Subject: buildable servo robot arm kit

Hello,

We sell construction kits online to primary schools and parents. We want a buildable servo robot arm that pupils put together, program from a tablet without a cable, and take apart again. We expect 10,000 kits a year and aim at a factory cost of about 100 dollars.

Standing loose on a desk, it should pick up a folded-card cube of 30 mm at least 140 mm from its turning centre. It should lift the cube 150 mm without leaning it by more than 30 degrees, and set it down anywhere in a sweep of 160 degrees. The payload is 10 g. The foot must fit a 200 mm square. With the arm lowered, the whole thing must stand under a 250 mm shelf and weigh less than 700 g. On the box it should look like a tracked site machine.

It runs on a 7.4 V rechargeable battery, charged by USB-C, for a 45 minute lesson, indoors and dry. Children push pins and axles into every hole they find, and none may reach the battery cells. EN 71 and EN 62115 apply.

It must fit our pin-and-beam system: 8 mm pitch and layers, beams 7.8 mm thick, pin holes of 4.9 mm with 6.2 mm counterbores whose seats are 6.4 mm apart, and cross axles of 4.8 mm. No snap that pupils make may need more than 30 N, in or out.

Most of our returns come from crushed parcels, motors fitted at the wrong angle, and leads in the wrong socket. The boxed kit must survive a 1 m drop, and a misplaced lead must not burn anything out.

Our maker moulds toy pieces by injection and has a small electronics bench. They hold hole positions to a zone of 0.14 mm at best. The bench has time only for screwed and wired modules; pupils do the rest.

Regards,
Product manager

**Design reasoning**

## The cube is light; the head is not

The cube and its payload allowance weigh 10 g. The claw that holds them, with its own motor, will weigh about 93 g, and the links about 56 g (estimates, to be weighed). These masses set the boom's torque and the foot's stability. The other hard demands are a cube that stays fairly upright, snaps that a child can close, and mouldings that fit one another in spite of a 0.14 mm position zone.

## Four layout choices

| Question | Option | Result |
|---|---|---|
| Keep the cube upright | Rigid boom | Leans it 40° over the 150 mm lift: fails |
| | Servo at the wrist | Works, but adds a fourth servo to the cost |
| | **Four-bar linkage** | Leans it about 19°, with no extra motor |
| Place the battery | In the foot | Low weight, but its leads twist at every sweep |
| | **Behind the turret** | No lead crosses the turning joint, and it balances the head |
| Carry the turret | On the servo's shaft | The shaft takes all weight and tilt |
| | **On a ball bearing** | The shaft takes torque only |
| Grip the cube | Two flat jaws | Need its faces square to them, and the wrist can't turn |
| | **Three fingers** | Close round it from three sides |

That leaves three servos: slew, boom and claw.

## The boom

The boom's axis is 180 mm up and 16 mm behind the turning centre. The lower links put the head's lower pivot √(185² + 25²) = 187 mm from it. The upper link is 160 mm long. The claw meets the cube 162 mm from the turning centre and rises 208 mm over 60° of boom travel.

The links are unequal, so this is no true parallelogram. The head is 8° nose down at the table and 24° nose up at the top. A cube picked up flat therefore leans 33° at full height. That is beyond the 150 mm asked for, and I accept it.

Torque with the boom level: the head rises about 0.20 m per radian and the links' middle about 0.09 m, so (0.103 × 0.20 + 0.056 × 0.09) × 9.81 = 0.25 N m. A mini servo stalls at 0.4 N m and can hold about a third of that, 0.13 N m: too little. A standard servo stalls at 1.0 N m and is rated at 0.35 N m, so it gets the job.

The near link takes the drive from a wheel on the spline, through two pins 16 mm apart. At stall each carries 1.0 / 0.016 = 63 N, or 5.3 MPa on the pin's 11.7 mm². The far link turns on an idler wheel.

## The turret

Turning needs torque only to accelerate. A mini servo with 0.4 N m, hung upside down, is enough for an estimated inertia of 0.006 kg m². A 12 × 21 × 5 mm ball bearing sits between the servo's case and a fixed wheel in the pedestal's top. It carries the turret's 4.5 N and a tilting moment of about 0.11 N m (estimates). The wheel's hub rises through the bearing to the spline.

The same moment moves the centre of gravity about 0.11 / 5.9 = 19 mm forward. The foot's nearest tipping edge is more than 60 mm out, so it needs no clamp.

## The claw

A micro servo turns a central 24-tooth gear, which turns three like gears 24 mm away at 1:1. Each swings one bent finger about its own upright axle. At the rated 0.06 N m, a finger gets 0.02 N m over a lever of 22 mm: 0.9 N. Three fingers need about 0.11 N each to hold 10 g at a friction of 0.3.

Two of the finger axles run in a single 7.8 mm deep hole, so their tips will have some play. How evenly three fingers seat on a square cube needs a test.

## Pins, slots and 0.14 mm

A kit pin is slit at both ends, but its middle 2.6 mm is a closed ring that can't spring. Where a case or wheel meets a frame on several pins up to 36 mm apart, shrinkage alone could jam them. On each face of the slew wheel and the boom's case, and under the controller's cross block, one of the holes that take these pins is round and locates; the others are drawn out by 0.3 mm. The counterbores stay round, so the slots don't show. The standard frames stay as they are.

The pins' lips are ramped both ways, for about 10 N in and 12 N out. An axle takes about 13 N, and a track hinge about 24 N (all estimates). Six pins at once take 72 N out, so a turret side frame may meet only two lips, 2 × 12 = 24 N, and four plain, loose ends. The leg frames, on four pins (4 × 12 = 48 N), and the foot's second 15-hole beam, on six, need the same limit of two lips. Other pieces that close several joints in one push have to be added up likewise, and given plain ends until they stay under 30 N: the head's front frame, on three pins and two axles, takes 3 × 10 + 2 × 13 = 56 N in.

## Battery, boards and leads

Two 1.2 Ah cells in series give 7.4 V and 8.9 Wh. The battery box lies flat on the controller; stood on its 71.8 mm length it would reach 264 mm and miss the shelf. Its holes are blind or have a wall behind them wherever a pin would head for the cells.

A step-down converter gives 5 V at 3 A. Three stalled servos draw 0.9 + 1.4 + 0.6 = 2.9 A, which leaves almost nothing over, so the program must not hold all three stalled. Pupils write that program, and a jammed servo gets hot, so each needs a resettable fuse in its own lead, where a swapped port can't defeat it, that trips at its stall current; the rating has to be tested.

The radio's lead has a keyed plug of 2 mm pitch. Over six contacts it misses a 2.54 mm strip by 5 × 0.54 = 2.7 mm. The stacked boards join by a six-pin and an eight-pin header, and the longer one won't pass the other's window. The claw's lead runs over the upper link with a loose loop in front of the turret.

The lower board bares the battery's terminals underneath, and their solder joints in the gap above it, where a paper clip could short them; it needs a screwed-on cover that closes the gap too, open only at the ports.

## Pieces and processes

At 10,000 kits a year everything plastic is injection moulded. The cost aim favours repeats: twelve identical frames and six 15-hole beams come from two moulds.

| Pieces | Material | Process, and what it asks |
|---|---|---|
| Frames, beams, most connectors, sprockets | ABS, which shrinks little | Moulded; pockets between holes, slides for side holes |
| Pins, axles, gears, cross and corner blocks | Acetal, springy and slippery | Moulded; pins parted along their axis |
| Track links, servo wheels, coupling | Acetal | Moulded; the links' jaws by a slide |
| Servo, battery, controller and radio cases, fairings | ABS | Moulded; 1.5 mm case walls, 1.3 mm fairing skin, drafted |
| Two boards | FR4 | Etched, placed, soldered |
| Servos, bearing, cells, charger, radio, screws, plugs | Bought | – |

Four strips of eight track links, with four sprockets, give the tracked look. They carry no load.

## Building and repair

The bench closes the servo cases, battery, controller and radio, and fits the servo wheels at mid-travel, so pupils don't have to set the slew and boom motors. The claw's gears can still be meshed a tooth out, which is 15°; they need moulded marks that show which tooth meets which gap. Pupils then pin the pedestal to the slewing unit, and add the foot and tracks. The turret with its boxes follows, then the claw and head, the lower links and the leads. The kit ships unbuilt, with no long arm to crush. Every pupil's joint comes apart by hand, and a servo comes out after its case screws, its ear screws and the wheel or coupling on its spline.

## Check against the brief

| Target | Verdict |
|---|---|
| Pick-up at 140 mm | Met: 162 mm |
| Lift 150 mm, lean under 30° | Met: 19° at 150 mm; 33° at the full 208 mm |
| Sweep 160° | Met: 180° |
| Payload 10 g | Boom torque met: 0.25 of 0.35 N m; grip to be tested |
| Foot within 200 mm | Met: 172 mm over the track ends |
| Height 250 mm, lowered | Met: 225 mm |
| Under 700 g | To be weighed; estimate 600 g |
| Tracked look | Met |
| 7.4 V, USB-C | Met |
| 45 minutes | To be tested; 8.9 Wh allows a mean of 11.8 W |
| No pin reaches the cells | Met |
| Fits the 8 mm system | Sizes met; fit on several pins at once to be tested |
| Snaps under 30 N | Missed: about 60 N in and 72 N out if a turret side frame or the foot's second 15-hole beam meets its six pins at once, 48 N out for a leg frame on four, and 56 N in for the head's front frame; highest estimate for one joint 24 N, to be tested |
| Wireless programs | Bluetooth module fitted; loading from a tablet to be tested |
| Motors at the right angle | Slew and boom set at the bench; claw lacks its gear marks, and is then to be tested with pupils |
| Misplaced leads | Radio keyed; servo leads to be tested turned round and in the sensor ports |
| 1 m drop, EN 71, EN 62115 | To be tested; the lower board lacks its cover and the servos lack their fuses |
| About 100 dollars | Not costed; served by three servos, repeated pieces and pupil assembly |

Two more weak spots remain. Without power the boom sinks to the table. The cross blocks on the legs, the claw's lid, the turret's, controller's and radio's cases and the battery box keep round holes 16 to 56 mm apart, so some may fit tightly.

## Six tight pins and a bare board

The model that follows still lacks the plain-ended pins, servo fuses, board cover and gear marks. All four hold up its release.

design.py (build123d, millimetres) builds the pieces and their assembly, and ends with product, the parts list, where each made piece names the folder of its shop programs. Part 1 of 3:

FILE: design.py
"""Kibernetik servo robot arm: a pin-and-beam kit with a slewing turret, a four-bar boom and a three-finger claw."""

import math
from collections import defaultdict
from dataclasses import dataclass
from functools import cache

from build123d import *


X, Y, Z = Vector(1, 0, 0), Vector(0, 1, 0), Vector(0, 0, 1)
BOTH = (-1, 1)
ON_FLOOR = (Align.CENTER, Align.CENTER, Align.MIN)

# The kit's standard faces: 8 mm pin-and-beam system, pin hole 4.9, counterbore 6.2 with its seats 6.4 apart, cross axle 4.8 x 1.8
PITCH = 8
BEAM_W = 7.4
BEAM_T = 7.8
HOLE = 4.9
CBORE = 6.2
SEAT = 3.2  # from a hole's middle to the floor of its counterbores
CROSS, CROSS_RIB, CROSS_LAND = 4.73, 1.8, 5.6
CROSS_SLIT = 1.1  # from a beam's cross hole to the pocket beside it
DRAFT, SIDE_DRAFT, SHUT_OFF = 0.6, 0.9, 3
LEAN = math.tan(math.radians(DRAFT))
POCKET_W, POCKET_L, POCKET_DEEP = 5.2, 3, 3
RING = 7.1  # what the pockets leave round a hole
FRAME_POCKET = (9, 4.5)
BARREL = 6.8  # round a frame's side hole
DIAGONAL = 3 * PITCH * math.cos(math.radians(45))  # offset of a double-bent beam's middle leg

# Pins and axles
FRICTION_D, SMOOTH_D = 4.95, 4.7
COLLAR_D, COLLAR_T = 5.9, 1.4
PIN_FLOAT = CBORE - COLLAR_D  # a pin's travel in a slot, which takes up the difference in shrinkage between a case or wheel and the kit's grid
GATE_FLAT = 2.55  # from a pin's axis: the gate's stub stays inside the counterbore
LIP_D, LIP_AT, PIN_END = 5.5, 7.5, 7.9
LIP_IN, LIP_OUT = 40, 45  # ramps: a pin goes in with about 10 N and comes out with about 12 N
PIN_BORE, SLIT_W, SLIT_DEEP = 3.1, 1.4, 6.6
WINDOW_W, WINDOW_L = 2, 5  # the slit widens behind the lips; each half bends 0.3 under 4 N, at a strain of 1.3%
AXLE_D, AXLE_SLIM, AXLE_RIB = 4.78, 4.66, 1.75  # across the gripping rib and across the other
# Only one rib's tips are tight: the socket springs oval and closes on its flanks, with about 13 N to push and 11 MPa in its wall
AXLE_LEAD, AXLE_TAPER, AXLE_SHORT = 0.3, 0.8, 0.4

# Track link and sprocket
TRACK_PITCH, TRACK_W, TRACK_PLATE = 12, 38, 10.6
PLATE_LOW, PLATE_TOP, GROUSER_W = 1.2, 2.6, 1
HINGE_Z, HINGE_BAR, HINGE_GRIP = -1, 2.5, 0.06  # the hook springs on the bar, and its friction keeps the strip's curve
HOOK_W, HOOK_R = 10, 2.2
HOOK_BARB, HOOK_LAND, HOOK_LEAD = 0.3, 1.1, 0.5  # only the hook's free jaw has a barb: its reach over the bar, its depth, and the flare of its lead-in
CHEEK_T, CHEEK_R = 1.5, 2
TRACK_ANGLES = (0, 15, 24, 33, 42, 51, 60)  # of each link from the vertical
TRACK_ON_FRAME, TRACK_ON_TOE = 63.5, 61.5  # of the last link, which lies on the foot
SPROCKET_D, SPROCKET_H, SPROCKET_WALL = 31.5, 14.4, 1.4
SPROCKET_TEETH, TOOTH_R, TOOTH_W, TOOTH_H, TOOTH_Z = 8, 21, 4.4, 4, 3.3
WEB = 2.2

# Claw
MODULE, TEETH, PRESSURE, BACKLASH, GEAR_FACE = 1, 24, 20, 0.15, 3.7
GEAR_CENTRES = MODULE * TEETH
SOCKET_END = GEAR_CENTRES / 2  # of every connector, from its middle
ELBOW_BEND = 55
SOCKET_BANDS = (0, 2.4, 5.6, PITCH)  # from a socket's floor
TIP_NECK, TIP_W, TIP_L = 6, 9.8, 15
TIP_HOLES, TIP_RING = (11.6, 5), 1.4  # place and pitch of the two holes in the pad; the groove behind the socket's mouth
FINGER_SWING = 65  # from pointing at the claw's axis
CLAW_X, GEAR_Z, CARRIER_Z = -24, -48, -56  # in the head
CUBE, CARD = 30, 0.3

# Servo wheels
WHEEL_D, WHEEL_RIM, WHEEL_HUB = 23.6, 1.4, 9.2
SPLINE_DEEP, SPLINE_TIGHT = 0.3, 0.04  # hobby servo splines, 4.8 x 21 teeth and 5.9 x 25
COUPLING_D, COUPLING_RIM, COUPLING_L, COUPLING_NECK, COUPLING_LAND = 20, 7, 11.2, 6.5, 3.8

# Slewing bearing, between the turret case's spigot and the slew wheel
RACE_BORE, RACE_D, RACE_W = 12, 21, 5  # ball bearing 6801
RACE_TIGHT, RACE_SHOULDER = 0.09, 1.2  # the moulded seats stay tight through their scatter
SLEW_HUB, HUB_PLAY, SLEW_WEB = 8.8, 0.6, 1.8  # the wheel's hub rises through the spigot to the servo's spline
SPLINE_FLOAT = 0.2  # at the spline's end, so that the turret stands on the bearing; its screw is run up only to touch, and locked
TURRET_LIFT = 0.6  # over the 8 mm grid: the turret runs 1 clear of the pedestal

# Heights
TRACK_TOP, HUB_Z, DECK_Z = 76, 92, 156
CUBE_AT, CUBE_TURN = (-162.6, -3.1), -4  # in the turret
COUPLER_AT = (-23, 13, 129)

# Axes, in the turret: x to the rear, z up
SLEW = 20
BOOM_AXIS = (16, 180)
BOOM_DROP = 29.5
LINK_LINE = -PITCH - DIAGONAL  # the lower link's holes, under the boom's axis
LOWER_HOLES, UPPER_HOLES = 21, 20  # pitches to the head's pivots
UPPER_PIVOT = (-20, 204)
WRIST = (12, -48)  # the lower pivot in the head, whose origin is the upper one

# Fairing, in the head
FAIRING_FRONT, FAIRING_REAR = -51.9, -13
FAIRING_IN, FAIRING_OUT, FAIRING_LOW, FAIRING_TOP, FAIRING_CROWN = 4.2, 27.8, 4.2, 19.8, 9
FAIRING_SKIN = 1.3
FAIRING_HOLES = ((8, 8), (16, 8), (24, 8), (8, 16))
FAIRING_FOOT = (-40, 24)
FAIRING_PLAN = ((-53, 3), (FAIRING_REAR, 3), (FAIRING_REAR, 8), (-30, 29), (-53, 29))
FAIRING_SWEEP = ((-35, 0), (0, 0), (0, 12.5), (-28, 12.5), (-35, 7.5))  # under the skin's rising edge

# Cases
WALL = 1.5
BOSS = 8.2
CASE_EDGE = 0.9
WELL_TUBE, WELL_D, SCREW_PASS, SCREW_SEAT = 7, 4.8, 2.4, 2  # for ST2.2 screws
POST_D, PILOT_D, SPIGOT = 4.4, 1.7, 0.8
EAR_PILOT_DEEP = 7.8  # in the posts under a small servo's ears, for ST2.2 x 9.5
BLIND_DEEP, BLIND_FLOOR = 4.2, 1.3  # of a blind pin hole, from its middle


@dataclass(frozen=True)
class Servo:
    """Catalogue sizes of a hobby servo, from the underside of its ears."""
    length: float
    width: float
    ears: float
    ear_holes: tuple
    ear_hole: float
    up: float
    down: float
    axis: float
    collar: float
    collar_h: float
    gear_cover: float
    spline: float
    teeth: int
    spline_h: float
    screw: float
    wire: float


MICRO = Servo(22.8, 12.2, 32.3, (27.8, 0), 2.4, 6.8, 15.9, 6.1, 11.6, 4, 5.6, 4.8, 21, 3, 2, 1.3)
MINI = Servo(29, 13, 40, (34.6, 0), 2.4, 7, 19.5, 7.3, 12, 3.5, 7, 5.9, 25, 3.8, 3, 1.3)
STANDARD = Servo(40.4, 20, 54.5, (49.5, 10), 4.4, 10, 26.7, 10.1, 13, 1.6, 10, 5.9, 25, 3.8, 3, 1.3)
EAR_T = 2.5
HORN_WEB = 1.6  # under the head of a wheel's screw


@dataclass(frozen=True)
class Shell:
    """Half of a case. Its seam lies on z = 0 and its floor on the side `side`; depths count from the seam."""
    side: int
    steps: tuple  # (outline, corner radius, depth)
    side_holes: tuple = ()  # (x, y of the hole's middle, depth, the way it faces)
    floor_holes: tuple = ()  # (x, y, depth of the hole's middle)
    slots: tuple = ()  # those of the floor's holes that are slots: ((x, y), the way it runs)
    wells: tuple = ()  # screws go down these
    posts: tuple = ()  # and into these
    notches: tuple = ()  # in the rim: (x, y, size in x, size in y, depth)
    ties: tuple = ()  # ribs from the floor: (x, y, size in x, size in y, depth of the top)
    pockets: tuple = ()  # from outside the floor: (x, y, size in x, size in y, depth of the pocket's bottom)
    blind: bool = False  # the floor's holes have a bottom, and all are a pin's length deep


def corners(x0, x1, y0, y1):
    return (x0, y0), (x1, y0), (x1, y1), (x0, y1)


# Turret case: origin on the slewing axis
TURRET_SEAM = 120
TURRET_OUTLINE = corners(-19.9, 31.9, -19.9, 19.9)
TURRET_SCREWS = ((0.5, -11), (0.5, 11))
RADIO_PINS_X = 28
TURRET_CASE = Shell(-1, ((TURRET_OUTLINE, 2, 15.9),), wells=TURRET_SCREWS, ties=tuple((-16.5, 12 * s, 7.6, 1.6, 8) for s in BOTH),
                    side_holes=(*((x, 16 * s, 12, Y * s) for x in (-16, -8, 24) for s in BOTH), *((-16, 16 * s, 4, -X) for s in BOTH)))
TURRET_LID = Shell(1, ((TURRET_OUTLINE, 2, 8),), posts=TURRET_SCREWS,
                   side_holes=(*((x, 16 * s, 4, Y * s) for x in (-8, 8, 16, 24) for s in BOTH), *((RADIO_PINS_X, 8 * s, 4, X) for s in BOTH)))
TURRET_GROOVE = (13, 7)  # in the front: from the middle, and high
SLEW_COLLAR = WALL + 0.2 - TURRET_CASE.steps[0][2]  # the end of the servo's collar
SLEW_EARS = SLEW_COLLAR + MINI.collar_h + MINI.up
SLEW_WHEEL_Z = HUB_Z + PITCH - TURRET_SEAM - TURRET_LIFT
RACE_TOP = SLEW_WHEEL_Z + BEAM_T / 2

# Claw case: origin on the claw's axis
CLAW_SEAM, CLAW_EARS = -4, -3
CLAW_OUTLINE = corners(-21.5, 12.9, -19.9, 19.9)
CLAW_SCREWS = ((0, -11), (0, 11))
CLAW_CASE = Shell(-1, ((CLAW_OUTLINE, 2, 17.8),), wells=CLAW_SCREWS, notches=((-21, 0, 3, 12.8, 12.1),), ties=((11.2, 0, 2, POST_D + 0.1, EAR_T - CLAW_EARS),),
                  side_holes=tuple((-16, 16 * s, depth, Y * s) for depth in (4, 12) for s in BOTH))
CLAW_LID = Shell(1, ((CLAW_OUTLINE, 2, 7.9),), posts=CLAW_SCREWS, side_holes=tuple((x, 16 * s, 4, Y * s) for x in (-8, 8) for s in BOTH))

# Boom case: origin on the boom's axis, x across the turret, y up
BOOM_OUTLINE = ((-27.9, -11.8), (-20.5, -11.8), (-20.5, -19.7), (27.9, -19.7), (27.9, 43.7), (-4, 43.7), (-4, 39), (-20.5, 39), (-20.5, 32), (-27.9, 32))
BOOM_STEPS = ((BOOM_OUTLINE, 1.9, 11.9),)
BOOM_PINS = ((24, 16), (24, -16), (8, -16))
BOOM_SLOTS = ((BOOM_PINS[0], Y), (BOOM_PINS[2], X))  # both point at the round hole, which locates the case
BOOM_SCREWS = ((15.5, 25), (15.5, -7.5))
BOOM_NOTCHES = ((6.4, -19.2, 3.4, 3, 2.8),)
BOOM_FRONT = Shell(-1, BOOM_STEPS, posts=BOOM_SCREWS, notches=BOOM_NOTCHES, slots=BOOM_SLOTS, floor_holes=tuple((*p, 8) for p in (*BOOM_PINS, (24, 32), (24, 40))))
BOOM_REAR = Shell(1, BOOM_STEPS, wells=BOOM_SCREWS, notches=BOOM_NOTCHES, slots=BOOM_SLOTS, floor_holes=tuple((*p, 8) for p in BOOM_PINS))
BOOM_EARS = BOOM_OUTLINE[0][0] + STANDARD.up + STANDARD.collar_h
BOOM_EAR_RIB, BOOM_EAR_PILOT = 4.4, 2.3  # behind the servo's ears, for ST2.9 screws
IDLER_Y = 24

# Controller case
CONTROLLER_AT = (76, 0, 182)
CONTROLLER_OUTLINE = corners(-39.9, 39.9, -27.9, 27.9)
CONTROLLER_DEEP = 21.6
CONTROLLER_SCREWS = ((-35.5, 0), (34.4, 0))
BATTERY_PINS = tuple((x, 16 * s) for x in (-17, 29) for s in BOTH)
CONTROLLER_NOSE, CHEEK_X = -36, -35  # of the pin holes for the turret, and for the dark beams
CONTROLLER_CASE = Shell(-1, ((CONTROLLER_OUTLINE, 2, 17.5), (corners(-39.9, 38.4, -26.4, 26.4), 2, CONTROLLER_DEEP)), wells=CONTROLLER_SCREWS,
                        side_holes=(*((CONTROLLER_NOSE, 8 * s, 18, -X) for s in BOTH), *((CHEEK_X, 24 * s, 12, Y * s) for s in BOTH)),
                        ties=((-36.6, 0, 7, 9, 14.6), (37.4, 0, 5, 6, 0)), pockets=tuple((CHEEK_X, 23.5 * s, 4.6, 2.6, 15.8) for s in BOTH))
CONTROLLER_LID = Shell(1, ((CONTROLLER_OUTLINE, 2, 8),), posts=CONTROLLER_SCREWS,
                       side_holes=tuple((x, 24 * s, 4, Y * s) for x in (CHEEK_X, -19, -11, 21, 29) for s in BOTH),
                       floor_holes=(*((*p, 6) for p in BATTERY_PINS), *((CONTROLLER_NOSE, 8 * s, 6) for s in BOTH)),
                       slots=(((CONTROLLER_NOSE, 8), Y),))  # under the cross block
CONTROLLER_LINES = (-2, 6, 14)
CONTROLLER_LUG, LUG_R = (40.7, 23.6, -18.6), 2.4

# Boards, both with their parts downward; places in the controller case
BOARD_T = 1.6
CONTROLLER_BOARD = (-30, 30, -22, 22)
SHIELD_BOARD = (-38, 24, -27, 27)
BOARD_SCREWS = tuple((x, 10 * s) for x in (-22, 10) for s in BOTH)
HEADER_P, HEADER_PIN, HEADER_OUT, HEADER_TAIL, HEADER_DRILL, STRIP_H = 2.54, 0.64, 6, 3, 1, 8.5  # 2.54 mm pin header
SHIELD_TOP = -CONTROLLER_DEEP - 2
SHIELD_LOW = SHIELD_TOP - BOARD_T
CONTROLLER_LOW = SHIELD_TOP + HEADER_P + STRIP_H
STACKS = ((-6, -15), (-6, 15))  # headers between the boards
STACK_PINS = (6, 8)  # the longer one doesn't pass the other's window in the case, so the shield goes on one way only
SERVO_PORTS = ((-34, 20), (-30.2, 20), (-26.4, 20))
RADIO_PORT = (-4, -23.2)
# The radio's port is a JST PH, 2 mm, shrouded and keyed: its plug fits no other port, and no other plug fits it
PH_P, PH_PIN, PH_DRILL = 2, 0.5, 0.75
PH_SHROUD, PH_OFFSET, PH_WALL, PH_FLOOR = (13.9, 4.5, 6), 0.55, 0.5, 1.15  # the offset: from the row of pins to the shroud's middle
PH_WINDOW, PH_KEY, PH_PLAY, PH_MATED = 9, 0.8, 0.1, 8  # the plug's two keys run in the shroud's window
SENSOR_PORTS = ((-29.4, -24.5), (-16.8, -24.5))  # six pins and three
BATTERY_TERMINAL, SPARE_TERMINAL = (19.5, 19), (15.5, -22.5)
TERMINAL_P, TERMINAL_H, TERMINAL_DRILL = 5.08, 10, 1.3  # 5.08 mm screw terminal
PLUG_L = 14

# Battery box: x to the rear, y up, z to the near side
BATTERY_AT = (82, 0, 208)
BATTERY_DEEP = 35.9
BATTERY_STEPS = ((((-28, -15.9), (28, -15.9), (28, 14.3), (-21, 14.3), (-28, 7.5)), 2.2, BATTERY_DEEP),)
BATTERY_EARS = ((-24, 12), (24, 12))
BATTERY_SCREWS = (BATTERY_EARS[1], (24.6, -4))
FRONT_SCREW, FRONT_POST = (-23.5, -4), 20.5  # its post stands on the boss of a front hole
BATTERY_SIDE_HOLES = (*((-24, y, z, -X) for y, z in ((4, 32), (-12, 32), (4, 24), (-12, 24))),
                      *((x, -12, z, -Y) for x, z in ((-23, 16), (23, 16), (23, 24), (23, 32))))
BATTERY_ROW = tuple((x, 4, 32) for x in range(-16, 17, PITCH))
BATTERY_NOTCHES = ((27.5, -11, 3, 2.4, 2.2),)  # for its lead
# No pin or axle reaches the cells: the holes in both ends are blind, and a wall stands behind those in the front
BATTERY_GUARDS = ((-18.2, -1, WALL, 30, 19), (0, 4, 4 * PITCH, 7, 32 - BLIND_DEEP - BLIND_FLOOR))
BATTERY_NEAR = Shell(1, BATTERY_STEPS, (*BATTERY_SIDE_HOLES, (-24, -4, 24, -X)), (*BATTERY_ROW, (-24, -4, 32)), posts=BATTERY_SCREWS, notches=BATTERY_NOTCHES,
                     ties=(*BATTERY_GUARDS, (-26, FRONT_SCREW[1], 2.4, 1.6, 0)), blind=True)
BATTERY_FAR = Shell(-1, BATTERY_STEPS, BATTERY_SIDE_HOLES, BATTERY_ROW, wells=(*BATTERY_SCREWS, FRONT_SCREW), notches=BATTERY_NOTCHES, blind=True,
                    ties=(*BATTERY_GUARDS, (-22.7, FRONT_SCREW[1], 8.6, 8.6, 20.3),
                          *((x, -13.6, 1.9, 3.4, 0) for x in (-8, 4))))  # these back the charger against the USB plug's push
BATTERY_VENTS = ((1, 0), (1, 8), (1, 16))  # y and depth
LOW_VENT = (-7.4, 16)
BATTERY_RIBS, BATTERY_RIB = (4, 12, 20), (-25.6, 8.7, 2.8, 2.8)  # on the front's upper edge: their depths, and place and size in x and y
BATTERY_SLITS = ((4, 2.4), (-4, 6), (-12, 2.4))  # shallow, between the front holes: y and length
USB_AT, LAMPS_AT = (12, -11.4), (-0.8, -8.5)
CELL = (34, 6, 52)  # 603450
CELL_X, LEDGE_Y = 1.5, -0.6  # the ledge leaves the cells 1 mm to swell
CHARGER = (33.9, 1, 34.3)
TAB_X, TAB_ROOT, TAB_W, TAB_T, TAB_SLIT = -13.1, -2.5, 6, 1.1, 1  # the push tab over the charger's on/off button
TAB_STROKE, BUTTON_GAP = 1, 0.15  # the tip's way to its sill moves the tab 0.5 at the button, which needs 0.25
TIE_W, TIE_T, TIE_HEAD = 2.5, 1, 4  # cable ties
POWER_WIRE, RADIO_WIRE = 1.6, 0.9
POWER_TIE, RADIO_TIE = (25, -11, 0), (0, 9.1, -1.2)  # in their cases, behind the notches

# Radio case: x across the turret, y up, z to the rear
RADIO_AT = (45.5, 0, 119)
RADIO_OUTLINE = corners(-19.9, 19.9, -12, 12)
RADIO_SCREWS = ((-15.4, -1), (15.4, -1))
RADIO_CASE = Shell(-1, ((RADIO_OUTLINE, 8, 13.4),), wells=RADIO_SCREWS, floor_holes=((-8, 5, 9.5), (8, 5, 9.5)), notches=((0, 11.5, 9, 3, 2.5),))
RADIO_LID = Shell(1, ((RADIO_OUTLINE, 8, 6.5),), posts=RADIO_SCREWS)
RADIO_MODULE = (19.6, 15, 1.8)


# ---------------------------------------------------------------- features that the pieces share

def aim(at, way, across=None):
    """A place whose z points along `way`, and whose x along `across`."""
    way = Vector(way)
    return Plane(at, x_dir=across or (X if abs(way.Z) > 0.9 else Z), z_dir=way).location


def heading(angle):
    return Vector(math.cos(math.radians(angle)), math.sin(math.radians(angle)), 0)


def turned(*profile):
    with BuildPart() as part:
        with BuildSketch(Plane.XZ):
            Polygon(*profile, align=None)
        revolve(axis=Axis.Z)
    return part.part


def drafted(sketch, z0, z1, angle=DRAFT):
    """The sketch drawn from z0 to z1, narrowing by the draft."""
    start = Plane((0, 0, z0), z_dir=Z * (z1 - z0))
    with BuildPart() as part:
        for face in sketch.faces():
            prism = extrude(Pos(0, 0, z0) * face, amount=abs(z1 - z0), dir=start.z_dir, mode=Mode.PRIVATE).solid()
            add(prism.draft(prism.faces().filter_by(Plane.XY, reverse=True), start, angle))
    return part.part


def slab(sketch, thickness=BEAM_T, angle=SIDE_DRAFT):
    """Drafted both ways from a parting line in the middle."""
    with BuildPart() as part:
        add(drafted(sketch, 0, thickness / 2, angle))
        mirror(about=Plane.XY)
    return part.part


def sunk(sketch, depth, face=BEAM_T / 2):
    """A pocket in each face of a slab."""
    return [drafted(sketch, face * s, (face - depth) * s) for s in BOTH]


def outline(points, radius=0, inset=0):
    """Through points that run anticlockwise; the radius rounds the outer corners."""
    ring = [Vector(p) for p in points]
    outer = [b for a, b, c in zip(ring[-1:] + ring, ring, ring[1:] + ring) if (b - a).cross(c - b).Z > 0]
    with BuildSketch() as sketch:
        Polygon(*points, align=None)
        if radius:
            fillet([v for v in sketch.vertices() if Vector(v) in outer], radius)
        if inset:
            offset(amount=-inset, kind=Kind.INTERSECTION)
    return sketch.sketch


def disc(d, at=(0, 0)):
    with BuildSketch() as sketch:
        with Locations(at):
            Circle(d / 2)
    return sketch.sketch


def oblong(x, y, size_x, size_y):
    return outline(corners(x - size_x / 2, x + size_x / 2, y - size_y / 2, y + size_y / 2))


@cache
def pin_hole(lead=1):
    """Through a beam: a waist in the middle, a counterbore at each end."""
    half = [(HOLE / 2 + SEAT * LEAN, SEAT), (CBORE / 2, SEAT), (CBORE / 2 + lead * LEAN, SEAT + lead), (0, SEAT + lead)]
    return turned(*[(r, -z) for r, z in half[::-1]], (HOLE / 2, 0), *half)


@cache
def side_hole(lead=PITCH, end=SEAT + 0.3):
    """A pin hole that one core pin forms from +z."""
    return turned((0, -end), (HOLE / 2 - 0.02, -end), (HOLE / 2 - 0.02 + (SEAT + end) * LEAN, SEAT), (CBORE / 2, SEAT), (CBORE / 2 + lead * LEAN, lead), (0, lead))


@cache
def side_slot(lead=PITCH, end=SEAT + 0.3):
    """A side hole whose bore is drawn out along x, inside its round counterbore."""
    with BuildSketch() as slot:
        SlotCenterToCenter(PIN_FLOAT, HOLE - 0.04)
    with BuildPart() as part:
        add(drafted(slot.sketch, -end, SEAT, -DRAFT))
        add(turned((0, SEAT), (CBORE / 2, SEAT), (CBORE / 2 + lead * LEAN, lead), (0, lead)))
    return part.part


def cross(d=CROSS, rib=CROSS_RIB):
    with BuildSketch() as sketch:
        Rectangle(PITCH, rib)
        Rectangle(rib, PITCH)
        Circle(d / 2, mode=Mode.INTERSECT)
    return sketch.sketch


@cache
def cross_hole(z0=-PITCH / 2, z1=PITCH / 2):
    with BuildPart() as part:
        extrude(Plane.XY.offset(z0) * cross(), amount=z1 - z0)
    return part.part


@cache
def cross_eye():
    """Through a beam: a land that grips the axle, and a lead-in at each end."""
    with BuildPart() as part:
        add(cross_hole(-CROSS_LAND / 2, CROSS_LAND / 2))
        add([drafted(cross(), CROSS_LAND / 2 * s, PITCH / 2 * s, -3) for s in BOTH])
    return part.part


@cache
def waist():
    """The pocket between two holes."""
    with BuildSketch() as sketch:
        Rectangle(POCKET_L, POCKET_W)
        with GridLocations(PITCH, 0, 2, 1):
            Circle(RING / 2, mode=Mode.SUBTRACT)
    return sketch.sketch


@cache
def waist_pockets():
    return sunk(waist(), POCKET_DEEP)


@cache
def side_pocket():
    """The same between two side holes, on the outer face only."""
    return drafted(waist(), BEAM_T / 2, BEAM_T / 2 - POCKET_DEEP)


@cache
def pin_end(d, length=0):
    """Half of a pin along +z: collar and slit shank, with a lip that closes to the hole's size and snaps into its counterbore."""
    crest = length + LIP_AT
    with BuildSketch() as lip:
        SlotOverall(LIP_D, HOLE, rotation=90)
    with BuildPart() as part:
        add(turned((0, 0), (COLLAR_D / 2, 0), (COLLAR_D / 2, COLLAR_T / 2), (d / 2, COLLAR_T / 2), (d / 2, crest), (0, crest)))
        add([drafted(lip.sketch, crest, length + PIN_END, LIP_IN), drafted(lip.sketch, crest, crest - 0.5, LIP_OUT)])
        Cylinder(PIN_BORE / 2, length + PITCH, align=ON_FLOOR, mode=Mode.SUBTRACT)
        with Locations((0, 0, length + PIN_END - SLIT_DEEP)):
            Box(PITCH, SLIT_W, PITCH, align=ON_FLOOR, mode=Mode.SUBTRACT)
        with BuildSketch(Plane.YZ):
            with Locations((0, length + PIN_END - SLIT_DEEP + WINDOW_L / 2)):
                RectangleRounded(WINDOW_W, WINDOW_L, (WINDOW_W - SLIT_W) / 2)
        extrude(amount=PITCH / 2, both=True, mode=Mode.SUBTRACT)
    return part.part


@cache
def own_pin():
    """A pin that grows from a connector's side, placed at the middle of its barrel."""
    with BuildPart() as part:
        with Locations((0, 0, HOLE / 2)):
            Cylinder(COLLAR_D / 2, PITCH / 2 - HOLE / 2, align=ON_FLOOR)
        with Locations((0, 0, PITCH / 2)):
            add(pin_end(FRICTION_D))
    return part.part


def tube(z0, z1):
    return turned((0, z0), (BEAM_W / 2, z0), (BEAM_W / 2, z1 - 0.3), (BEAM_W / 2 - 0.3, z1), (0, z1))


def axle_socket(lead=0):
    """In a connector's arm along +z, half an axle of two pitches deep."""
    return cross_hole(SOCKET_END - PITCH, SOCKET_END + lead)


# ---------------------------------------------------------------- pins and axles

@cache
def gate_flat():
    """Taken off a pin's collar; it falls away on both sides of the parting line."""
    fall = GATE_FLAT - COLLAR_D / 2 * math.tan(math.radians(SIDE_DRAFT))
    with BuildPart() as part:
        extrude(outline([(-COLLAR_D / 2, fall), (0, GATE_FLAT), (COLLAR_D / 2, fall), (0, COLLAR_D)]), amount=COLLAR_T, both=True)
    return part.part


def pin(d, length=0):
    with BuildPart() as part:
        add(pin_end(d, length))
        add(pin_end(d), rotation=(180, 0, 0))
        add(gate_flat(), mode=Mode.SUBTRACT)
    return part.part


def make_friction_pin():
    return pin(FRICTION_D)


def make_smooth_pin():
    return pin(SMOOTH_D)


def make_long_pin():
    return pin(FRICTION_D, PITCH)


def tapered(half, end):
    """Down one side of an axle, with its lead-in at both ends."""
    return [(half - AXLE_LEAD, -end), (half, AXLE_TAPER - end), (half, end - AXLE_TAPER), (half - AXLE_LEAD, end)]


def axle_rib(d, end):
    """Along y, with round tips."""
    side = tapered(AXLE_RIB / 2, end)
    with BuildPart() as part:
        with BuildSketch(Plane.XZ):
            Polygon(*side, *[(-x, z) for x, z in side[::-1]], align=None)
        extrude(amount=PITCH / 2, both=True)
        add(turned((0, -end), *tapered(d / 2, end), (0, end)), mode=Mode.INTERSECT)
    return part.part


@cache
def axle(pitches):
    end = pitches * PITCH / 2 - AXLE_SHORT
    with BuildPart() as part:
        add(axle_rib(AXLE_SLIM, end))
        add(axle_rib(AXLE_D, end), rotation=(0, 0, 90))
    return part.part


def make_axle_2():
    return axle(2)


def make_axle_3():
    return axle(3)


def make_axle_4():
    return axle(4)


def make_axle_5():
    return axle(5)


def make_axle_6():
    return axle(6)


def make_axle_pin():
    with BuildPart() as part:
        add(axle(2))
        split(bisect_by=Plane.XY, keep=Keep.BOTTOM)
        add(pin_end(FRICTION_D))
        add(gate_flat(), mode=Mode.SUBTRACT)
    return part.part


# ---------------------------------------------------------------- beams

def liftarm(legs, crosses=(), slotted=()):
    """A beam along straight legs (start, angle, pitches), with a hole at each pitch and a pocket between the holes."""
    holes, pockets, slots = {}, [], []
    with BuildSketch() as shape:
        for k, (start, angle, pitches) in enumerate(legs):
            at = lambda n: Location(Vector(start) + heading(angle) * PITCH * n, (0, 0, angle))
            with Locations(at(pitches / 2)):
                SlotCenterToCenter(pitches * PITCH, BEAM_W)
            for n in (0, pitches) if k in slotted else range(pitches + 1):
                holes[round(at(n).position.X, 2), round(at(n).position.Y, 2)] = at(n)
            pockets += [at(n + 0.5) for n in ((0, pitches - 1) if k in slotted else range(pitches))]
            slots += [at(pitches / 2)] * (k in slotted)
    crosses = [holes.pop((round(x, 2), round(y, 2))) for x, y in crosses]
    with BuildPart() as part:
        add(slab(shape.sketch))
        with Locations(*holes.values()):
            add(pin_hole(), mode=Mode.SUBTRACT)
        with Locations(*pockets):
            add(waist_pockets(), mode=Mode.SUBTRACT)
        for place in crosses:
            add([place * cut for cut in (cross_eye(), *sunk(oblong(-RING / 2 + 0.5, 0, 2, CROSS_SLIT), POCKET_DEEP))], mode=Mode.SUBTRACT)
        for place in slots:
            for width, depth in ((HOLE + BEAM_T * LEAN, BEAM_T / 2), (CBORE, BEAM_T / 2 - SEAT)):
                with BuildSketch(mode=Mode.PRIVATE) as slot:
                    SlotCenterToCenter(PITCH, width)
                add([place * cut for cut in sunk(slot.sketch, depth)], mode=Mode.SUBTRACT)
    return part.part


def beam(holes):
    return liftarm([((-(holes - 1) * PITCH / 2, 0), 0, holes - 1)])


def make_beam_3():
    return beam(3)


def make_beam_5():
    return beam(5)


def make_beam_7():
    return beam(7)


def make_beam_9():
    return beam(9)


def make_beam_15():
    return beam(15)


def make_l_beam_3x5():
    return liftarm([((0, 0), 180, 2), ((0, 0), 90, 4)])


def make_l_beam_2x4():
    return liftarm([((0, 0), 180, 1), ((0, 0), -90, 3)], crosses=[(0, -3 * PITCH)])


def make_t_beam():
    return liftarm([((-PITCH, 0), 0, 2), ((0, 0), -90, 2)])


def make_bent_beam():
    return liftarm([((0, 0), 180, 6), ((0, 0), 45, 3), ((DIAGONAL, DIAGONAL), 90, 2)],
                   crosses=[(-6 * PITCH, 0), (DIAGONAL, DIAGONAL + 2 * PITCH)], slotted=[1])


# ---------------------------------------------------------------- frames

FRAME_X, FRAME_Y = 3 * PITCH, 2 * PITCH  # to the corner holes
LEG_X = 5 * PITCH


def frame_side_holes(legs):
    """Middle and outward way of each hole that lies in the frame's plane."""
    along = (-2, 0, 2, -5, -4, 4, 5) if legs else (-2, 0, 2)
    return [*((Vector(n * PITCH, FRAME_Y * s), Y * s) for n in along for s in BOTH),
            *((Vector(FRAME_X * s, n * PITCH), X * s) for n in (-1, 0, 1) for s in BOTH)]


def frame_side_pockets(legs):
    return [*((Vector(FRAME_X * s, n * PITCH / 2), X * s) for n in BOTH for s in BOTH),
            *((Vector((LEG_X - PITCH / 2) * n, FRAME_Y * s), Y * s) for n in BOTH for s in BOTH if legs)]


def frame(legs):
    half = BEAM_W / 2
    with BuildSketch() as outer:
        if legs:
            Rectangle(2 * LEG_X + PITCH, 2 * FRAME_Y + BEAM_W)
            with GridLocations(2 * (FRAME_X + half + PITCH * 2), 0, 2, 1):
                RectangleRounded(PITCH * 4, 2 * FRAME_Y - BEAM_W, 1, mode=Mode.SUBTRACT)
        else:
            RectangleRounded(2 * FRAME_X + BEAM_W, 2 * FRAME_Y + BEAM_W, half)
    with BuildSketch() as window:
        RectangleRounded(2 * FRAME_X - BEAM_W, 2 * FRAME_Y - BEAM_W, 1)
    with BuildSketch() as pocket:
        Rectangle(*FRAME_POCKET)
        with GridLocations(2 * PITCH, 0, 2, 1):
            Circle(RING / 2 + 0.3, mode=Mode.SUBTRACT)
    with BuildPart() as recess:
        add(sunk(pocket.sketch, POCKET_DEEP))
        Cylinder(BARREL / 2, PITCH, rotation=(90, 0, 0), mode=Mode.SUBTRACT)
    relief = sunk(oblong(-SEAT - 0.5, 0, 1, CBORE), BEAM_T / 2)  # for a pin's lip or collar at the inner end of a side hole
    with BuildPart() as part:
        add(slab(outer.sketch))
        if legs:
            with BuildSketch(Plane.XZ):
                SlotOverall(2 * LEG_X + BEAM_W, BEAM_T + 0.02)
            extrude(amount=FRAME_X, both=True, mode=Mode.INTERSECT)
        add(sunk(window.sketch, BEAM_T / 2), mode=Mode.SUBTRACT)
        with GridLocations(2 * PITCH, 2 * FRAME_Y, 4, 2):
            add(pin_hole(), mode=Mode.SUBTRACT)
        with GridLocations(2 * PITCH, 2 * FRAME_Y, 3, 2):
            add(recess.part, mode=Mode.SUBTRACT)
        with Locations(*[aim(at, Z, way) for at, way in frame_side_holes(legs)]):
            add(relief, mode=Mode.SUBTRACT)
        with Locations(*[aim(at, way) for at, way in frame_side_holes(legs)]):
            add(side_hole(PITCH / 2), mode=Mode.SUBTRACT)
        with Locations(*[aim(at, way, way.cross(Z)) for at, way in frame_side_pockets(legs)]):
            add(side_pocket(), mode=Mode.SUBTRACT)
    return part.part


def make_frame_5x7():
    return frame(legs=False)


def make_frame_5x11():
    return frame(legs=True)


# ---------------------------------------------------------------- connectors

CROSS_BLOCK_PINS = [(X * PITCH * n, Y * s) for n in BOTH for s in BOTH]
CORNER_PINS = [(Vector(), -X), (Vector(), -Y), (X * 2 * PITCH, -Y), (Y * 2 * PITCH, -X)]
CORNER_SIDE_HOLES = [(X * PITCH, -Y), (Y * PITCH, -X)]


def make_cross_block():
    with BuildSketch() as shape:
        SlotCenterToCenter(2 * PITCH, BEAM_W)
    with BuildPart() as part:
        add(slab(shape.sketch))
        with Locations(*[aim(*p) for p in CROSS_BLOCK_PINS]):
            add(own_pin())
        with Locations(Pos(-PITCH, 0), Pos(PITCH, 0), aim((0, 0, 0), Y)):
            add(pin_hole(), mode=Mode.SUBTRACT)
    return part.part


def make_corner_block():
    with BuildSketch() as shape:
        for angle in (0, 90):
            with Locations(heading(angle) * PITCH):
                SlotCenterToCenter(2 * PITCH, BEAM_W, rotation=angle)
    with BuildPart() as part:
        add(slab(shape.sketch))
        with Locations(*[aim(*p) for p in CORNER_PINS]):
            add(own_pin())
        with Locations((0, 0), (2 * PITCH, 0), (0, 2 * PITCH)):
            add(pin_hole(), mode=Mode.SUBTRACT)
        with Locations(*[aim(*p) for p in CORNER_SIDE_HOLES]):
            add(side_hole(end=PITCH / 2), mode=Mode.SUBTRACT)
    return part.part


BRACKET_EYE = aim((UPPER_PIVOT[0], 0, 0), Y)


def make_link_bracket():
    reach = -UPPER_PIVOT[0]
    with BuildSketch() as shape:
        with Locations((-reach / 2 - PITCH / 2, 0)):
            SlotCenterToCenter(reach + PITCH, BEAM_W)
    with BuildPart() as part:
        add(slab(shape.sketch))
        with BuildSketch(Plane.XZ):
            SlotCenterToCenter(2 * reach, BEAM_T + 0.02)
        extrude(amount=PITCH, both=True, mode=Mode.INTERSECT)
        with Locations((0, 0), (-PITCH, 0)):
            add(pin_hole(), mode=Mode.SUBTRACT)
        with Locations((-PITCH / 2, 0)):
            add(waist_pockets(), mode=Mode.SUBTRACT)
        add(sunk(oblong(-14.2, 0, 4, POCKET_W), POCKET_DEEP), mode=Mode.SUBTRACT)
        add(BRACKET_EYE * cross_hole(), mode=Mode.SUBTRACT)
    return part.part


# Hanger, bearing block and claw stay are cross connectors on the 8 mm grid
HANGER_EYES = [aim((WRIST[0] - n * PITCH, 0, -PITCH), Y) for n in (0, 1)]


def make_hanger():
    """A three-hole beam across the head, with a two-hole tongue under it for the wrist's L beams."""
    middle = aim((WRIST[0] - PITCH / 2, 0, -PITCH), Y, X)
    with BuildSketch() as tongue:
        SlotCenterToCenter(PITCH, BEAM_W)
    with BuildPart() as part:
        add([aim((0, 0, 0), X, Y) * beam(3), middle * slab(tongue.sketch)])
        with Locations((0, 0, -5)):
            Box(BEAM_T / 2 - 0.1, BEAM_W, 3.4, align=(Align.MIN, Align.CENTER, Align.CENTER))
        with Locations(*HANGER_EYES):
            add(pin_hole(), mode=Mode.SUBTRACT)
    return part.part


def socket_bands():
    """Of the two slanted sockets: the arm's angle, the band's start and end, and the side to which it is open."""
    return [(angle, SOCKET_END - PITCH + a, SOCKET_END - PITCH + b, (-1) ** k) for angle in (120, 240) for k, (a, b) in enumerate(zip(SOCKET_BANDS, SOCKET_BANDS[1:]))]


def make_triple_connector():
    with BuildPart() as part:
        add(slab(disc(BEAM_W + 1)))
        with Locations(*[aim((0, 0, 0), heading(a)) for a in (0, 120, 240)]):
            add(tube(0, SOCKET_END - 0.05))
            add(axle_socket(), mode=Mode.SUBTRACT)
        for angle, a, b, side in socket_bands():  # windows in turn above and below, through which the plates form the slanted sockets
            add(Rot(0, 0, angle) * drafted(oblong((a + b) / 2, 0, b - a, HOLE), 0.3 * side, PITCH / 2 * side, -1), mode=Mode.SUBTRACT)
        add(pin_hole(), mode=Mode.SUBTRACT)
    return part.part


ELBOW_WAYS = (-X, heading(ELBOW_BEND))


def make_finger_elbow():
    with BuildPart() as part:
        add(slab(disc(BEAM_W + 0.3)))
        with Locations(*[aim((0, 0, 0), way) for way in ELBOW_WAYS]):
            add(tube(0, SOCKET_END - 0.05))
        add(aim((0, 0, 0), ELBOW_WAYS[0]) * axle_socket(), mode=Mode.SUBTRACT)
        add(aim(ELBOW_WAYS[1] * SOCKET_END, ELBOW_WAYS[1]) * axle(2))  # the slanted arm carries its axle, and is cored by a slot
        add([Rot(0, 0, ELBOW_BEND) * slot for slot in sunk(oblong(7.4, 0, 6, CROSS_RIB), POCKET_DEEP + 0.2)], mode=Mode.SUBTRACT)
        add(pin_hole(), mode=Mode.SUBTRACT)
    return part.part


TIP_SOCKET = aim((SOCKET_END, 0, 0), -X)


def make_finger_tip():
    """A socket for the elbow's axle, and a forked pad."""
    with BuildSketch() as pad:
        with Locations(((TIP_NECK + TIP_L) / 2, 0)):
            RectangleRounded(TIP_L - TIP_NECK, TIP_W, 2.4)
    with BuildSketch() as hollow:
        with Locations((10.9, 0)):
            RectangleRounded(3.6, TIP_W - 2.6, 1.2)
    with BuildPart() as part:
        add(slab(pad.sketch))
        add(TIP_SOCKET * tube(SOCKET_END - TIP_NECK - 2, SOCKET_END - 0.05))
        add([*sunk(hollow.sketch, POCKET_DEEP), *sunk(disc(5.6, (TIP_L + 1.6, 0)), BEAM_T / 2)], mode=Mode.SUBTRACT)
        add(TIP_SOCKET * axle_socket(), mode=Mode.SUBTRACT)
        with Locations((TIP_HOLES[0], 0)):
            with GridLocations(0, TIP_HOLES[1], 1, 2):
                Cylinder(0.5, BEAM_T, mode=Mode.SUBTRACT)
        with BuildSketch():
            with Locations((TIP_RING, BEAM_W / 2)):
                Circle(0.2)
        revolve(axis=Axis.X, mode=Mode.SUBTRACT)
    return part.part


FRONT_FRAME_X = -7 * PITCH  # in the head
BLOCK_FACE = FRONT_FRAME_X + PITCH / 2 - (CLAW_X - GEAR_CENTRES) + 0.1
BLOCK_L = PITCH + BEAM_T
BLOCK_TUBES = [aim((BLOCK_FACE + BLOCK_L, PITCH * s, 0), -X) for s in BOTH]


def make_bearing_block():
    """Carries the front finger's axle, and ties the claw's carrier to the front frame."""
    with BuildPart() as part:
        add(slab(disc(BEAM_T)))
        Box(6, 2 * PITCH, WEB)
        with Locations(*BLOCK_TUBES):
            add(tube(0, BLOCK_L))
            add(cross_hole(0, BLOCK_L), mode=Mode.SUBTRACT)
        with Locations(aim((0, 0, 0), X)):
            add(tube(0, SOCKET_END - 0.05))
            add(axle_socket(), mode=Mode.SUBTRACT)
        add(pin_hole(), mode=Mode.SUBTRACT)
    return part.part


def make_eye_connector():
    """A round knuckle with a cross hole, on an axle of one pitch."""
    with BuildPart() as part:
        add(axle(2))
        split(bisect_by=Plane.XY.offset(0.1), keep=Keep.BOTTOM)
        with Locations(aim((0, 0, PITCH / 2), -Z)):
            add(tube(0, PITCH / 2 - 0.05))
        with Locations(aim((0, 0, PITCH / 2), X)):
            add(slab(disc(BEAM_T - 0.2)))
            add(cross_eye(), mode=Mode.SUBTRACT)
    return part.part


STAY_PIN = aim((FRONT_FRAME_X - CLAW_X, 0, 0), -X)


def make_claw_stay():
    """The upper bearing of the sun's and the front finger's axles."""
    front = STAY_PIN.position.X - BEAM_T / 2
    with BuildSketch() as shape:
        with Locations((front / 2, 0)):
            Rectangle(-front, BEAM_W)
        Circle(BEAM_W / 2)
    with BuildPart() as part:
        add(slab(shape.sketch))
        with Locations(*[(-n * PITCH, 0) for n in range(4)]):
            add(pin_hole(), mode=Mode.SUBTRACT)
        with Locations(*[(-(n + 0.5) * PITCH, 0) for n in range(3)]):
            add(waist_pockets(), mode=Mode.SUBTRACT)
        add(sunk(oblong(STAY_PIN.position.X + SEAT + 0.6, 0, 1.2, LIP_D + 0.15), BEAM_T / 2), mode=Mode.SUBTRACT)  # room for the pin's lip
        add(STAY_PIN * side_hole(), mode=Mode.SUBTRACT)
    return part.part


# ---------------------------------------------------------------- wheels

def make_gear():
    pitch_r = MODULE * TEETH / 2
    base_r, root_r, tip_r = pitch_r * math.cos(math.radians(PRESSURE)), pitch_r - 1.25 * MODULE, pitch_r + MODULE
    involute = lambda r: math.tan(math.acos(base_r / r)) - math.acos(base_r / r)
    flank = lambda r: math.degrees((math.pi * MODULE / 2 - BACKLASH) / (2 * pitch_r) + involute(pitch_r) - involute(max(r, base_r)))
    with BuildSketch() as teeth:
        with BuildLine():
            for k in range(TEETH):
                at = lambda r, s, k=k: heading(k * 360 / TEETH + s * flank(r)) * r
                Line(at(root_r, -1), at(base_r, -1))
                ThreePointArc(at(base_r, -1), at(pitch_r, -1), at(tip_r, -1))
                Line(at(tip_r, -1), at(tip_r, 1))
                ThreePointArc(at(tip_r, 1), at(pitch_r, 1), at(base_r, 1))
                Line(at(base_r, 1), at(root_r, 1))
                Line(at(root_r, 1), at(root_r, -1, k + 1))
        make_face()
    with BuildSketch() as hub:
        RectangleRounded(PITCH + RING + 0.2, PITCH + RING + 0.2, RING / 2 + 0.1)
    with BuildPart() as part:
        extrude(teeth.sketch, amount=GEAR_FACE / 2, both=True)
        add(slab(hub.sketch))
        with GridLocations(PITCH, PITCH, 2, 2):
            add(pin_hole(), mode=Mode.SUBTRACT)
        add(cross_hole(), mode=Mode.SUBTRACT)
    return part.part


def wheel_blank():
    """Two pin holes and two cross holes, one pitch from the centre."""
    with BuildSketch() as spaces:
        Circle(WHEEL_D / 2 - WHEEL_RIM)
        Circle(WHEEL_HUB / 2, mode=Mode.SUBTRACT)
        with PolarLocations(PITCH, 4):
            Circle(RING / 2 + 0.3, mode=Mode.SUBTRACT)
    with BuildPart() as part:
        add(slab(disc(WHEEL_D)))
        add(sunk(spaces.sketch, (BEAM_T - WEB) / 2), mode=Mode.SUBTRACT)
        with GridLocations(0, 2 * PITCH, 1, 2):
            add(pin_hole(), mode=Mode.SUBTRACT)
        with GridLocations(2 * PITCH, 0, 2, 1):
            add(cross_hole(), mode=Mode.SUBTRACT)
    return part.part


def spline(servo, tight=0):
    with BuildSketch() as sketch:
        Polygon(*[heading(180 * k / servo.teeth) * ((servo.spline - tight) / 2 - SPLINE_DEEP * (k % 2)) for k in range(2 * servo.teeth)], align=None)
    return sketch.sketch


def spline_socket(servo, depth):
    """Along +z, with a lead-in at its mouth."""
    with BuildPart() as part:
        extrude(spline(servo, SPLINE_TIGHT), amount=depth)
        Cone(servo.spline / 2 + 0.2, servo.spline / 2 - 0.4, 0.6, align=ON_FLOOR)
    return part.part


def spline_floor(servo):
    """In a wheel whose face runs 0.2 from the servo's collar."""
    return servo.spline_h - 0.2 - BEAM_T / 2


def make_boom_wheel():
    floor = spline_floor(STANDARD)
    with BuildPart() as part:
        add(wheel_blank())
        with Locations((0, 0, -BEAM_T / 2)):
            add(spline_socket(STANDARD, floor + BEAM_T / 2), mode=Mode.SUBTRACT)
        Cylinder(STANDARD.screw * 0.57, BEAM_T, mode=Mode.SUBTRACT)
        add(drafted(disc(CBORE + 0.1), BEAM_T / 2, floor + HORN_WEB), mode=Mode.SUBTRACT)
    return part.part


SLEW_WHEEL = (2 * PITCH + BEAM_T, 4 * PITCH + BEAM_T)
SLEW_PINS = [(Vector(PITCH * s, FRAME_Y * n), X * s) for s in BOTH for n in BOTH]

SLEW_CORES, SLEW_CORE_D = (17.6, 20.4), 3.4
SLEW_HUB_TOP = SLEW_COLLAR - SLEW_WHEEL_Z - 0.2
SLEW_SOCKET = MINI.spline_h - 0.2 + SPLINE_FLOAT
SLEW_SCREW_Z = SLEW_HUB_TOP - SLEW_SOCKET - HORN_WEB


def slew_pin_holes():
    # On each side the far hole is round and locates the wheel, and the near one is a level slot
    return [(aim(at, way, Y) * side_slot(PITCH / 2) if at.Y < 0 else aim(at, way) * side_hole(PITCH / 2), way) for at, way in SLEW_PINS]


def make_slew_wheel():
    """The turntable's fixed half: it fills the pedestal's top on four pins, seats the bearing, and takes the servo's spline."""
    low, ledge = -BEAM_T / 2, BEAM_T / 2 - RACE_W
    with BuildSketch() as windows:  # for the pins' lips, and to core the corners
        with GridLocations(0, 2 * FRAME_Y, 1, 2):
            Rectangle(2 * (PITCH - SEAT), LIP_D + 0.3)
        with GridLocations(*SLEW_CORES, 2, 2):
            Circle(SLEW_CORE_D / 2)
    with BuildPart() as part:
        add(slab(outline(corners(*(size / 2 * s for size in SLEW_WHEEL for s in BOTH)), 0.6)))
        add(sunk(windows.sketch, BEAM_T / 2), mode=Mode.SUBTRACT)
        add([hole for hole, _ in slew_pin_holes()], mode=Mode.SUBTRACT)
        with Locations((0, 0, ledge)):
            Cylinder((RACE_D - RACE_TIGHT) / 2, RACE_W, align=ON_FLOOR, mode=Mode.SUBTRACT)
        with Locations((0, 0, BEAM_T / 2 - 0.4)):
            Cone(RACE_D / 2 - 0.1, RACE_D / 2 + 0.3, 0.4, align=ON_FLOOR, mode=Mode.SUBTRACT)
        add(drafted(disc(RACE_D - 2 * RACE_SHOULDER), ledge, low + SLEW_WEB), mode=Mode.SUBTRACT)
        add(drafted(disc(SLEW_HUB), low + SLEW_WEB, SLEW_HUB_TOP))
        add(aim((0, 0, SLEW_HUB_TOP), -Z) * spline_socket(MINI, SLEW_SOCKET), mode=Mode.SUBTRACT)
        Cylinder(MINI.screw * 0.57, BEAM_T, mode=Mode.SUBTRACT)
        add(drafted(disc(CBORE - 0.1), low, SLEW_SCREW_Z), mode=Mode.SUBTRACT)
    return part.part


def make_idler_wheel():
    with BuildPart() as part:
        add(wheel_blank())
        add(pin_hole(), mode=Mode.SUBTRACT)
    return part.part


def make_coupling():
    """From the claw servo's spline, in the neck over z = 0, down to a cross axle."""
    floor, socket = BEAM_T - COUPLING_L - 0.1, MICRO.spline_h - 0.3
    with BuildPart() as part:
        add(drafted(disc(COUPLING_D), 0, -COUPLING_RIM))
        add(drafted(disc(COUPLING_D - 2 * WHEEL_RIM), -COUPLING_RIM, -WEB), mode=Mode.SUBTRACT)
        add([drafted(disc(PITCH), 0, z) for z in (-COUPLING_L, COUPLING_NECK)])
        add(aim((0, 0, COUPLING_NECK), -Z) * spline_socket(MICRO, socket), mode=Mode.SUBTRACT)
        add([cross_hole(floor - COUPLING_LAND, floor), drafted(cross(), floor - COUPLING_LAND, -COUPLING_L, -1)], mode=Mode.SUBTRACT)
        add(drafted(disc(2.4), floor, COUPLING_NECK - socket - WALL), mode=Mode.SUBTRACT)
    return part.part


def make_sprocket():
    low, top = -BEAM_T / 2, SPROCKET_H - BEAM_T / 2
    bore = SPROCKET_D - 2 * SPROCKET_WALL
    with BuildSketch() as teeth:
        with PolarLocations(TOOTH_R - 3, SPROCKET_TEETH):
            Trapezoid(TOOTH_W + 1.2, 6, 80, rotation=-90)
        Circle(SPROCKET_D / 2 + 0.6)
    with BuildSketch() as bosses:
        Circle(WHEEL_HUB / 2)
        with PolarLocations(PITCH, 4):
            Circle(BOSS / 2)
    with BuildPart() as part:
        add([drafted(disc(SPROCKET_D), TOOTH_Z, z, 1) for z in (low, top)])
        add(Pos(0, 0, TOOTH_Z) * slab(teeth.sketch, TOOTH_H))
        add([drafted(disc(bore), top, WEB / 2, 1), drafted(disc(bore), low, -WEB / 2, 1)], mode=Mode.SUBTRACT)
        add(slab(bosses.sketch))
        with PolarLocations(PITCH, 4):
            add(pin_hole(), mode=Mode.SUBTRACT)
        add(cross_eye(), mode=Mode.SUBTRACT)
    return part.part


# ---------------------------------------------------------------- track link

HOOK_AT, BAR_AT = (TRACK_PITCH / 2, 0, HINGE_Z), (-TRACK_PITCH / 2, 0, HINGE_Z)
TRACK_NOTCH = TRACK_PITCH / 2 - HOOK_R - 0.8  # where the notch for the next hook ends


def hook_mouth(width):
    seat, barb, rim = (HINGE_BAR - HINGE_GRIP) / 2, HINGE_BAR / 2 - HOOK_BARB, -HOOK_R - 0.1
    with BuildPart() as part:
        with BuildSketch(Plane.XZ):
            with Locations((HOOK_AT[0], HINGE_Z)):
                Circle(seat)
                Polygon((-seat, 0), (-seat, rim), (barb + HOOK_LEAD, rim), (barb, -HOOK_LAND), (barb, 0), align=None)
        extrude(amount=width / 2, both=True)
    return part.part


def track_plate():
    with BuildSketch() as plate:
        Rectangle(TRACK_PLATE, TRACK_W)
        with Locations((-TRACK_NOTCH - PITCH / 2, 0)):
            Rectangle(PITCH, HOOK_W + 0.4, mode=Mode.SUBTRACT)
    return plate.sketch


def make_track_link():
    """x runs down the strip and z outward; the hook at +x snaps over the next link's bar."""
    with BuildSketch() as grousers:
        with GridLocations(TRACK_PLATE - GROUSER_W, TRACK_W / 2 + 6.5, 2, 2):
            Rectangle(GROUSER_W, TRACK_W / 2 - 6.5)
        with GridLocations(0, TRACK_W / 2 + 11, 1, 2):
            Rectangle(GROUSER_W, TRACK_W / 2 - 11)
        with Locations((3.4, 0)):
            Rectangle(GROUSER_W, HOOK_W + 3.4)
        with GridLocations(0, 2 * PITCH, 1, 2):
            RegularPolygon(4.4, 8, rotation=22.5)
    with BuildPart() as part:
        extrude(Plane.XY.offset(PLATE_LOW) * track_plate(), amount=PLATE_TOP - PLATE_LOW)
        extrude(Plane.XY.offset(PLATE_TOP) * (grousers.sketch & track_plate()), amount=BEAM_T / 2 - PLATE_TOP)
        add([drafted(disc(BEAM_W + 0.1, (0, PITCH * s)), PLATE_LOW, -BEAM_T / 2) for s in BOTH])
        with BuildSketch(Plane.XZ):
            with Locations((HOOK_AT[0], HINGE_Z)):
                Circle(HOOK_R)
                Rectangle(HOOK_R, PLATE_TOP - HINGE_Z, align=(Align.MAX, Align.MIN))
        extrude(amount=HOOK_W / 2, both=True)
        for s in BOTH:
            with BuildSketch(Plane.XZ.offset((HOOK_W + CHEEK_T + 0.4) / 2 * s)):
                with Locations((BAR_AT[0], HINGE_Z)):
                    Circle(CHEEK_R)
                    Polygon((0, -CHEEK_R), (4, -CHEEK_R), (4, PLATE_LOW - HINGE_Z), (0.7, PLATE_LOW - HINGE_Z), (0, CHEEK_R), align=None)
            extrude(amount=CHEEK_T / 2, both=True)
        with Locations(BAR_AT):
            Cylinder(HINGE_BAR / 2, HOOK_W + 1, rotation=(90, 0, 0))
        add(hook_mouth(HOOK_W), mode=Mode.SUBTRACT)
        with GridLocations(0, 2 * PITCH, 1, 2):
            add(pin_hole(), mode=Mode.SUBTRACT)
        with Locations((0, 0, PLATE_TOP)):
            Cylinder(2.4, 0.8, mode=Mode.SUBTRACT)  # the round dimple between the holes
    return part.part


# ---------------------------------------------------------------- fairings

def fairing_section(inset=0):
    """In the head's y and z: a quarter ellipse on a flat foot."""
    eye = FAIRING_HOLES[0][1]
    with BuildSketch() as section:
        with Locations((FAIRING_CROWN, eye)):
            Ellipse(FAIRING_OUT - FAIRING_CROWN - inset, FAIRING_TOP - eye - inset)
            Rectangle(4 * PITCH, 2 * PITCH, align=(Align.MIN, Align.MIN), mode=Mode.INTERSECT)
        Polygon((FAIRING_IN + inset, eye), (FAIRING_CROWN, eye), (FAIRING_CROWN, FAIRING_TOP - inset), (FAIRING_IN + inset + 0.15, FAIRING_TOP - inset), align=None)
        fillet(section.vertices().filter_by_position(Axis.X, 0, FAIRING_IN + inset + 1).sort_by(Axis.Y)[-1], BEAM_W / 2 - inset)
        if not inset:
            with Locations(((FAIRING_IN + FAIRING_OUT) / 2, eye)):
                SlotOverall(FAIRING_OUT - FAIRING_IN, 2 * (eye - FAIRING_LOW))
    return section.sketch


def fairing_room(inset):
    """Under the skin, from the front face back."""
    with BuildPart() as part:
        extrude(Plane.YZ.offset(FAIRING_FRONT) * fairing_section(inset), amount=6 * PITCH)
        with Locations((FAIRING_FRONT, 0, 0)):
            Box(6 * PITCH, FAIRING_OUT - inset, FAIRING_HOLES[0][1], align=(Align.MIN,) * 3)
            Box(6 * PITCH, FAIRING_CROWN, FAIRING_TOP - PITCH / 2, align=(Align.MIN,) * 3)
        extrude(Plane.XZ * outline(FAIRING_SWEEP), amount=-4 * PITCH)
    return part.part


def fairing_window(lead=1):
    with BuildPart() as part:
        with BuildSketch(Plane.YZ.offset(FAIRING_FRONT - lead)):
            with Locations((FAIRING_CROWN, FAIRING_HOLES[0][1])):
                Ellipse(FAIRING_OUT - FAIRING_CROWN - FAIRING_SKIN, FAIRING_TOP - FAIRING_HOLES[0][1] - FAIRING_SKIN)
            with Locations((12.2, 12.2)):
                Rectangle(2 * PITCH, PITCH, align=(Align.MIN, Align.MIN), mode=Mode.INTERSECT)
        extrude(amount=lead + 5)
    return part.part


def make_far_fairing():
    back, eye = FAIRING_FRONT + SEAT + BEAM_T / 2, FAIRING_HOLES[0][1]
    with BuildSketch() as foot:
        with Locations(FAIRING_FOOT):
            Circle(BOSS / 2 + 0.3)
            Rectangle(PITCH, BOSS + 0.6, align=(Align.MAX, Align.CENTER))
    with BuildPart() as hollow:
        add(fairing_room(FAIRING_SKIN))
        with Locations((back, 0, 0)):
            Box(6 * PITCH, 4 * PITCH, eye, align=(Align.MIN,) * 3)
        split(bisect_by=Plane((back, 0, FAIRING_LOW), z_dir=(1, 0, -LEAN)), keep=Keep.TOP)
        add(drafted(foot.sketch, FAIRING_TOP, -1), mode=Mode.SUBTRACT)
    with BuildPart() as part:
        extrude(Plane.YZ.offset(FAIRING_FRONT) * fairing_section(), amount=FAIRING_REAR - FAIRING_FRONT)
        add(hollow.part, mode=Mode.SUBTRACT)
        add(drafted(outline(FAIRING_PLAN), 0, FAIRING_TOP + 1), mode=Mode.INTERSECT)
        add(drafted(disc(BEAM_W, FAIRING_FOOT), eye, FAIRING_LOW - 0.1))
        with Locations((*FAIRING_FOOT, PITCH)):
            add(pin_hole(PITCH), mode=Mode.SUBTRACT)
        with Locations(*[aim((FAIRING_FRONT + BEAM_T / 2, y, z), -X) for y, z in FAIRING_HOLES]):
            add(side_hole(), mode=Mode.SUBTRACT)
        add(fairing_window(), mode=Mode.SUBTRACT)
    return part.part


def make_near_fairing():
    with BuildPart() as part:
        add(make_far_fairing())
        mirror(about=Plane.XZ, mode=Mode.REPLACE)
    return part.part


# ---------------------------------------------------------------- cases

def shell_depth(s):
    return max(depth for *_, depth in s.steps)


def shell_outside(s):
    with BuildPart() as part:
        for points, radius, depth in s.steps:
            step = drafted(outline(points, radius), 0, depth * s.side)
            add(step.solid().fillet(CASE_EDGE, step.faces().sort_by(Axis.Z)[-1 if s.side > 0 else 0].edges()))
    return part.part


def shell_room(s, inset=WALL):
    return [drafted(outline(points, radius, inset), 0, (depth - inset) * s.side) for points, radius, depth in s.steps]


def shell_side_holes(s, lead=PITCH):
    return [(aim((x, y, depth * s.side), way, way.cross(Z)) * side_hole(lead, BLIND_DEEP if s.blind else SEAT + 0.3), way) for x, y, depth, way in s.side_holes]


def shell_notches(s):
    flare = 2 * math.tan(math.radians(SHUT_OFF))
    return [drafted(oblong(x, y, size_x + flare * depth, size_y + flare * depth), 0, depth * s.side, SHUT_OFF) for x, y, size_x, size_y, depth in s.notches]
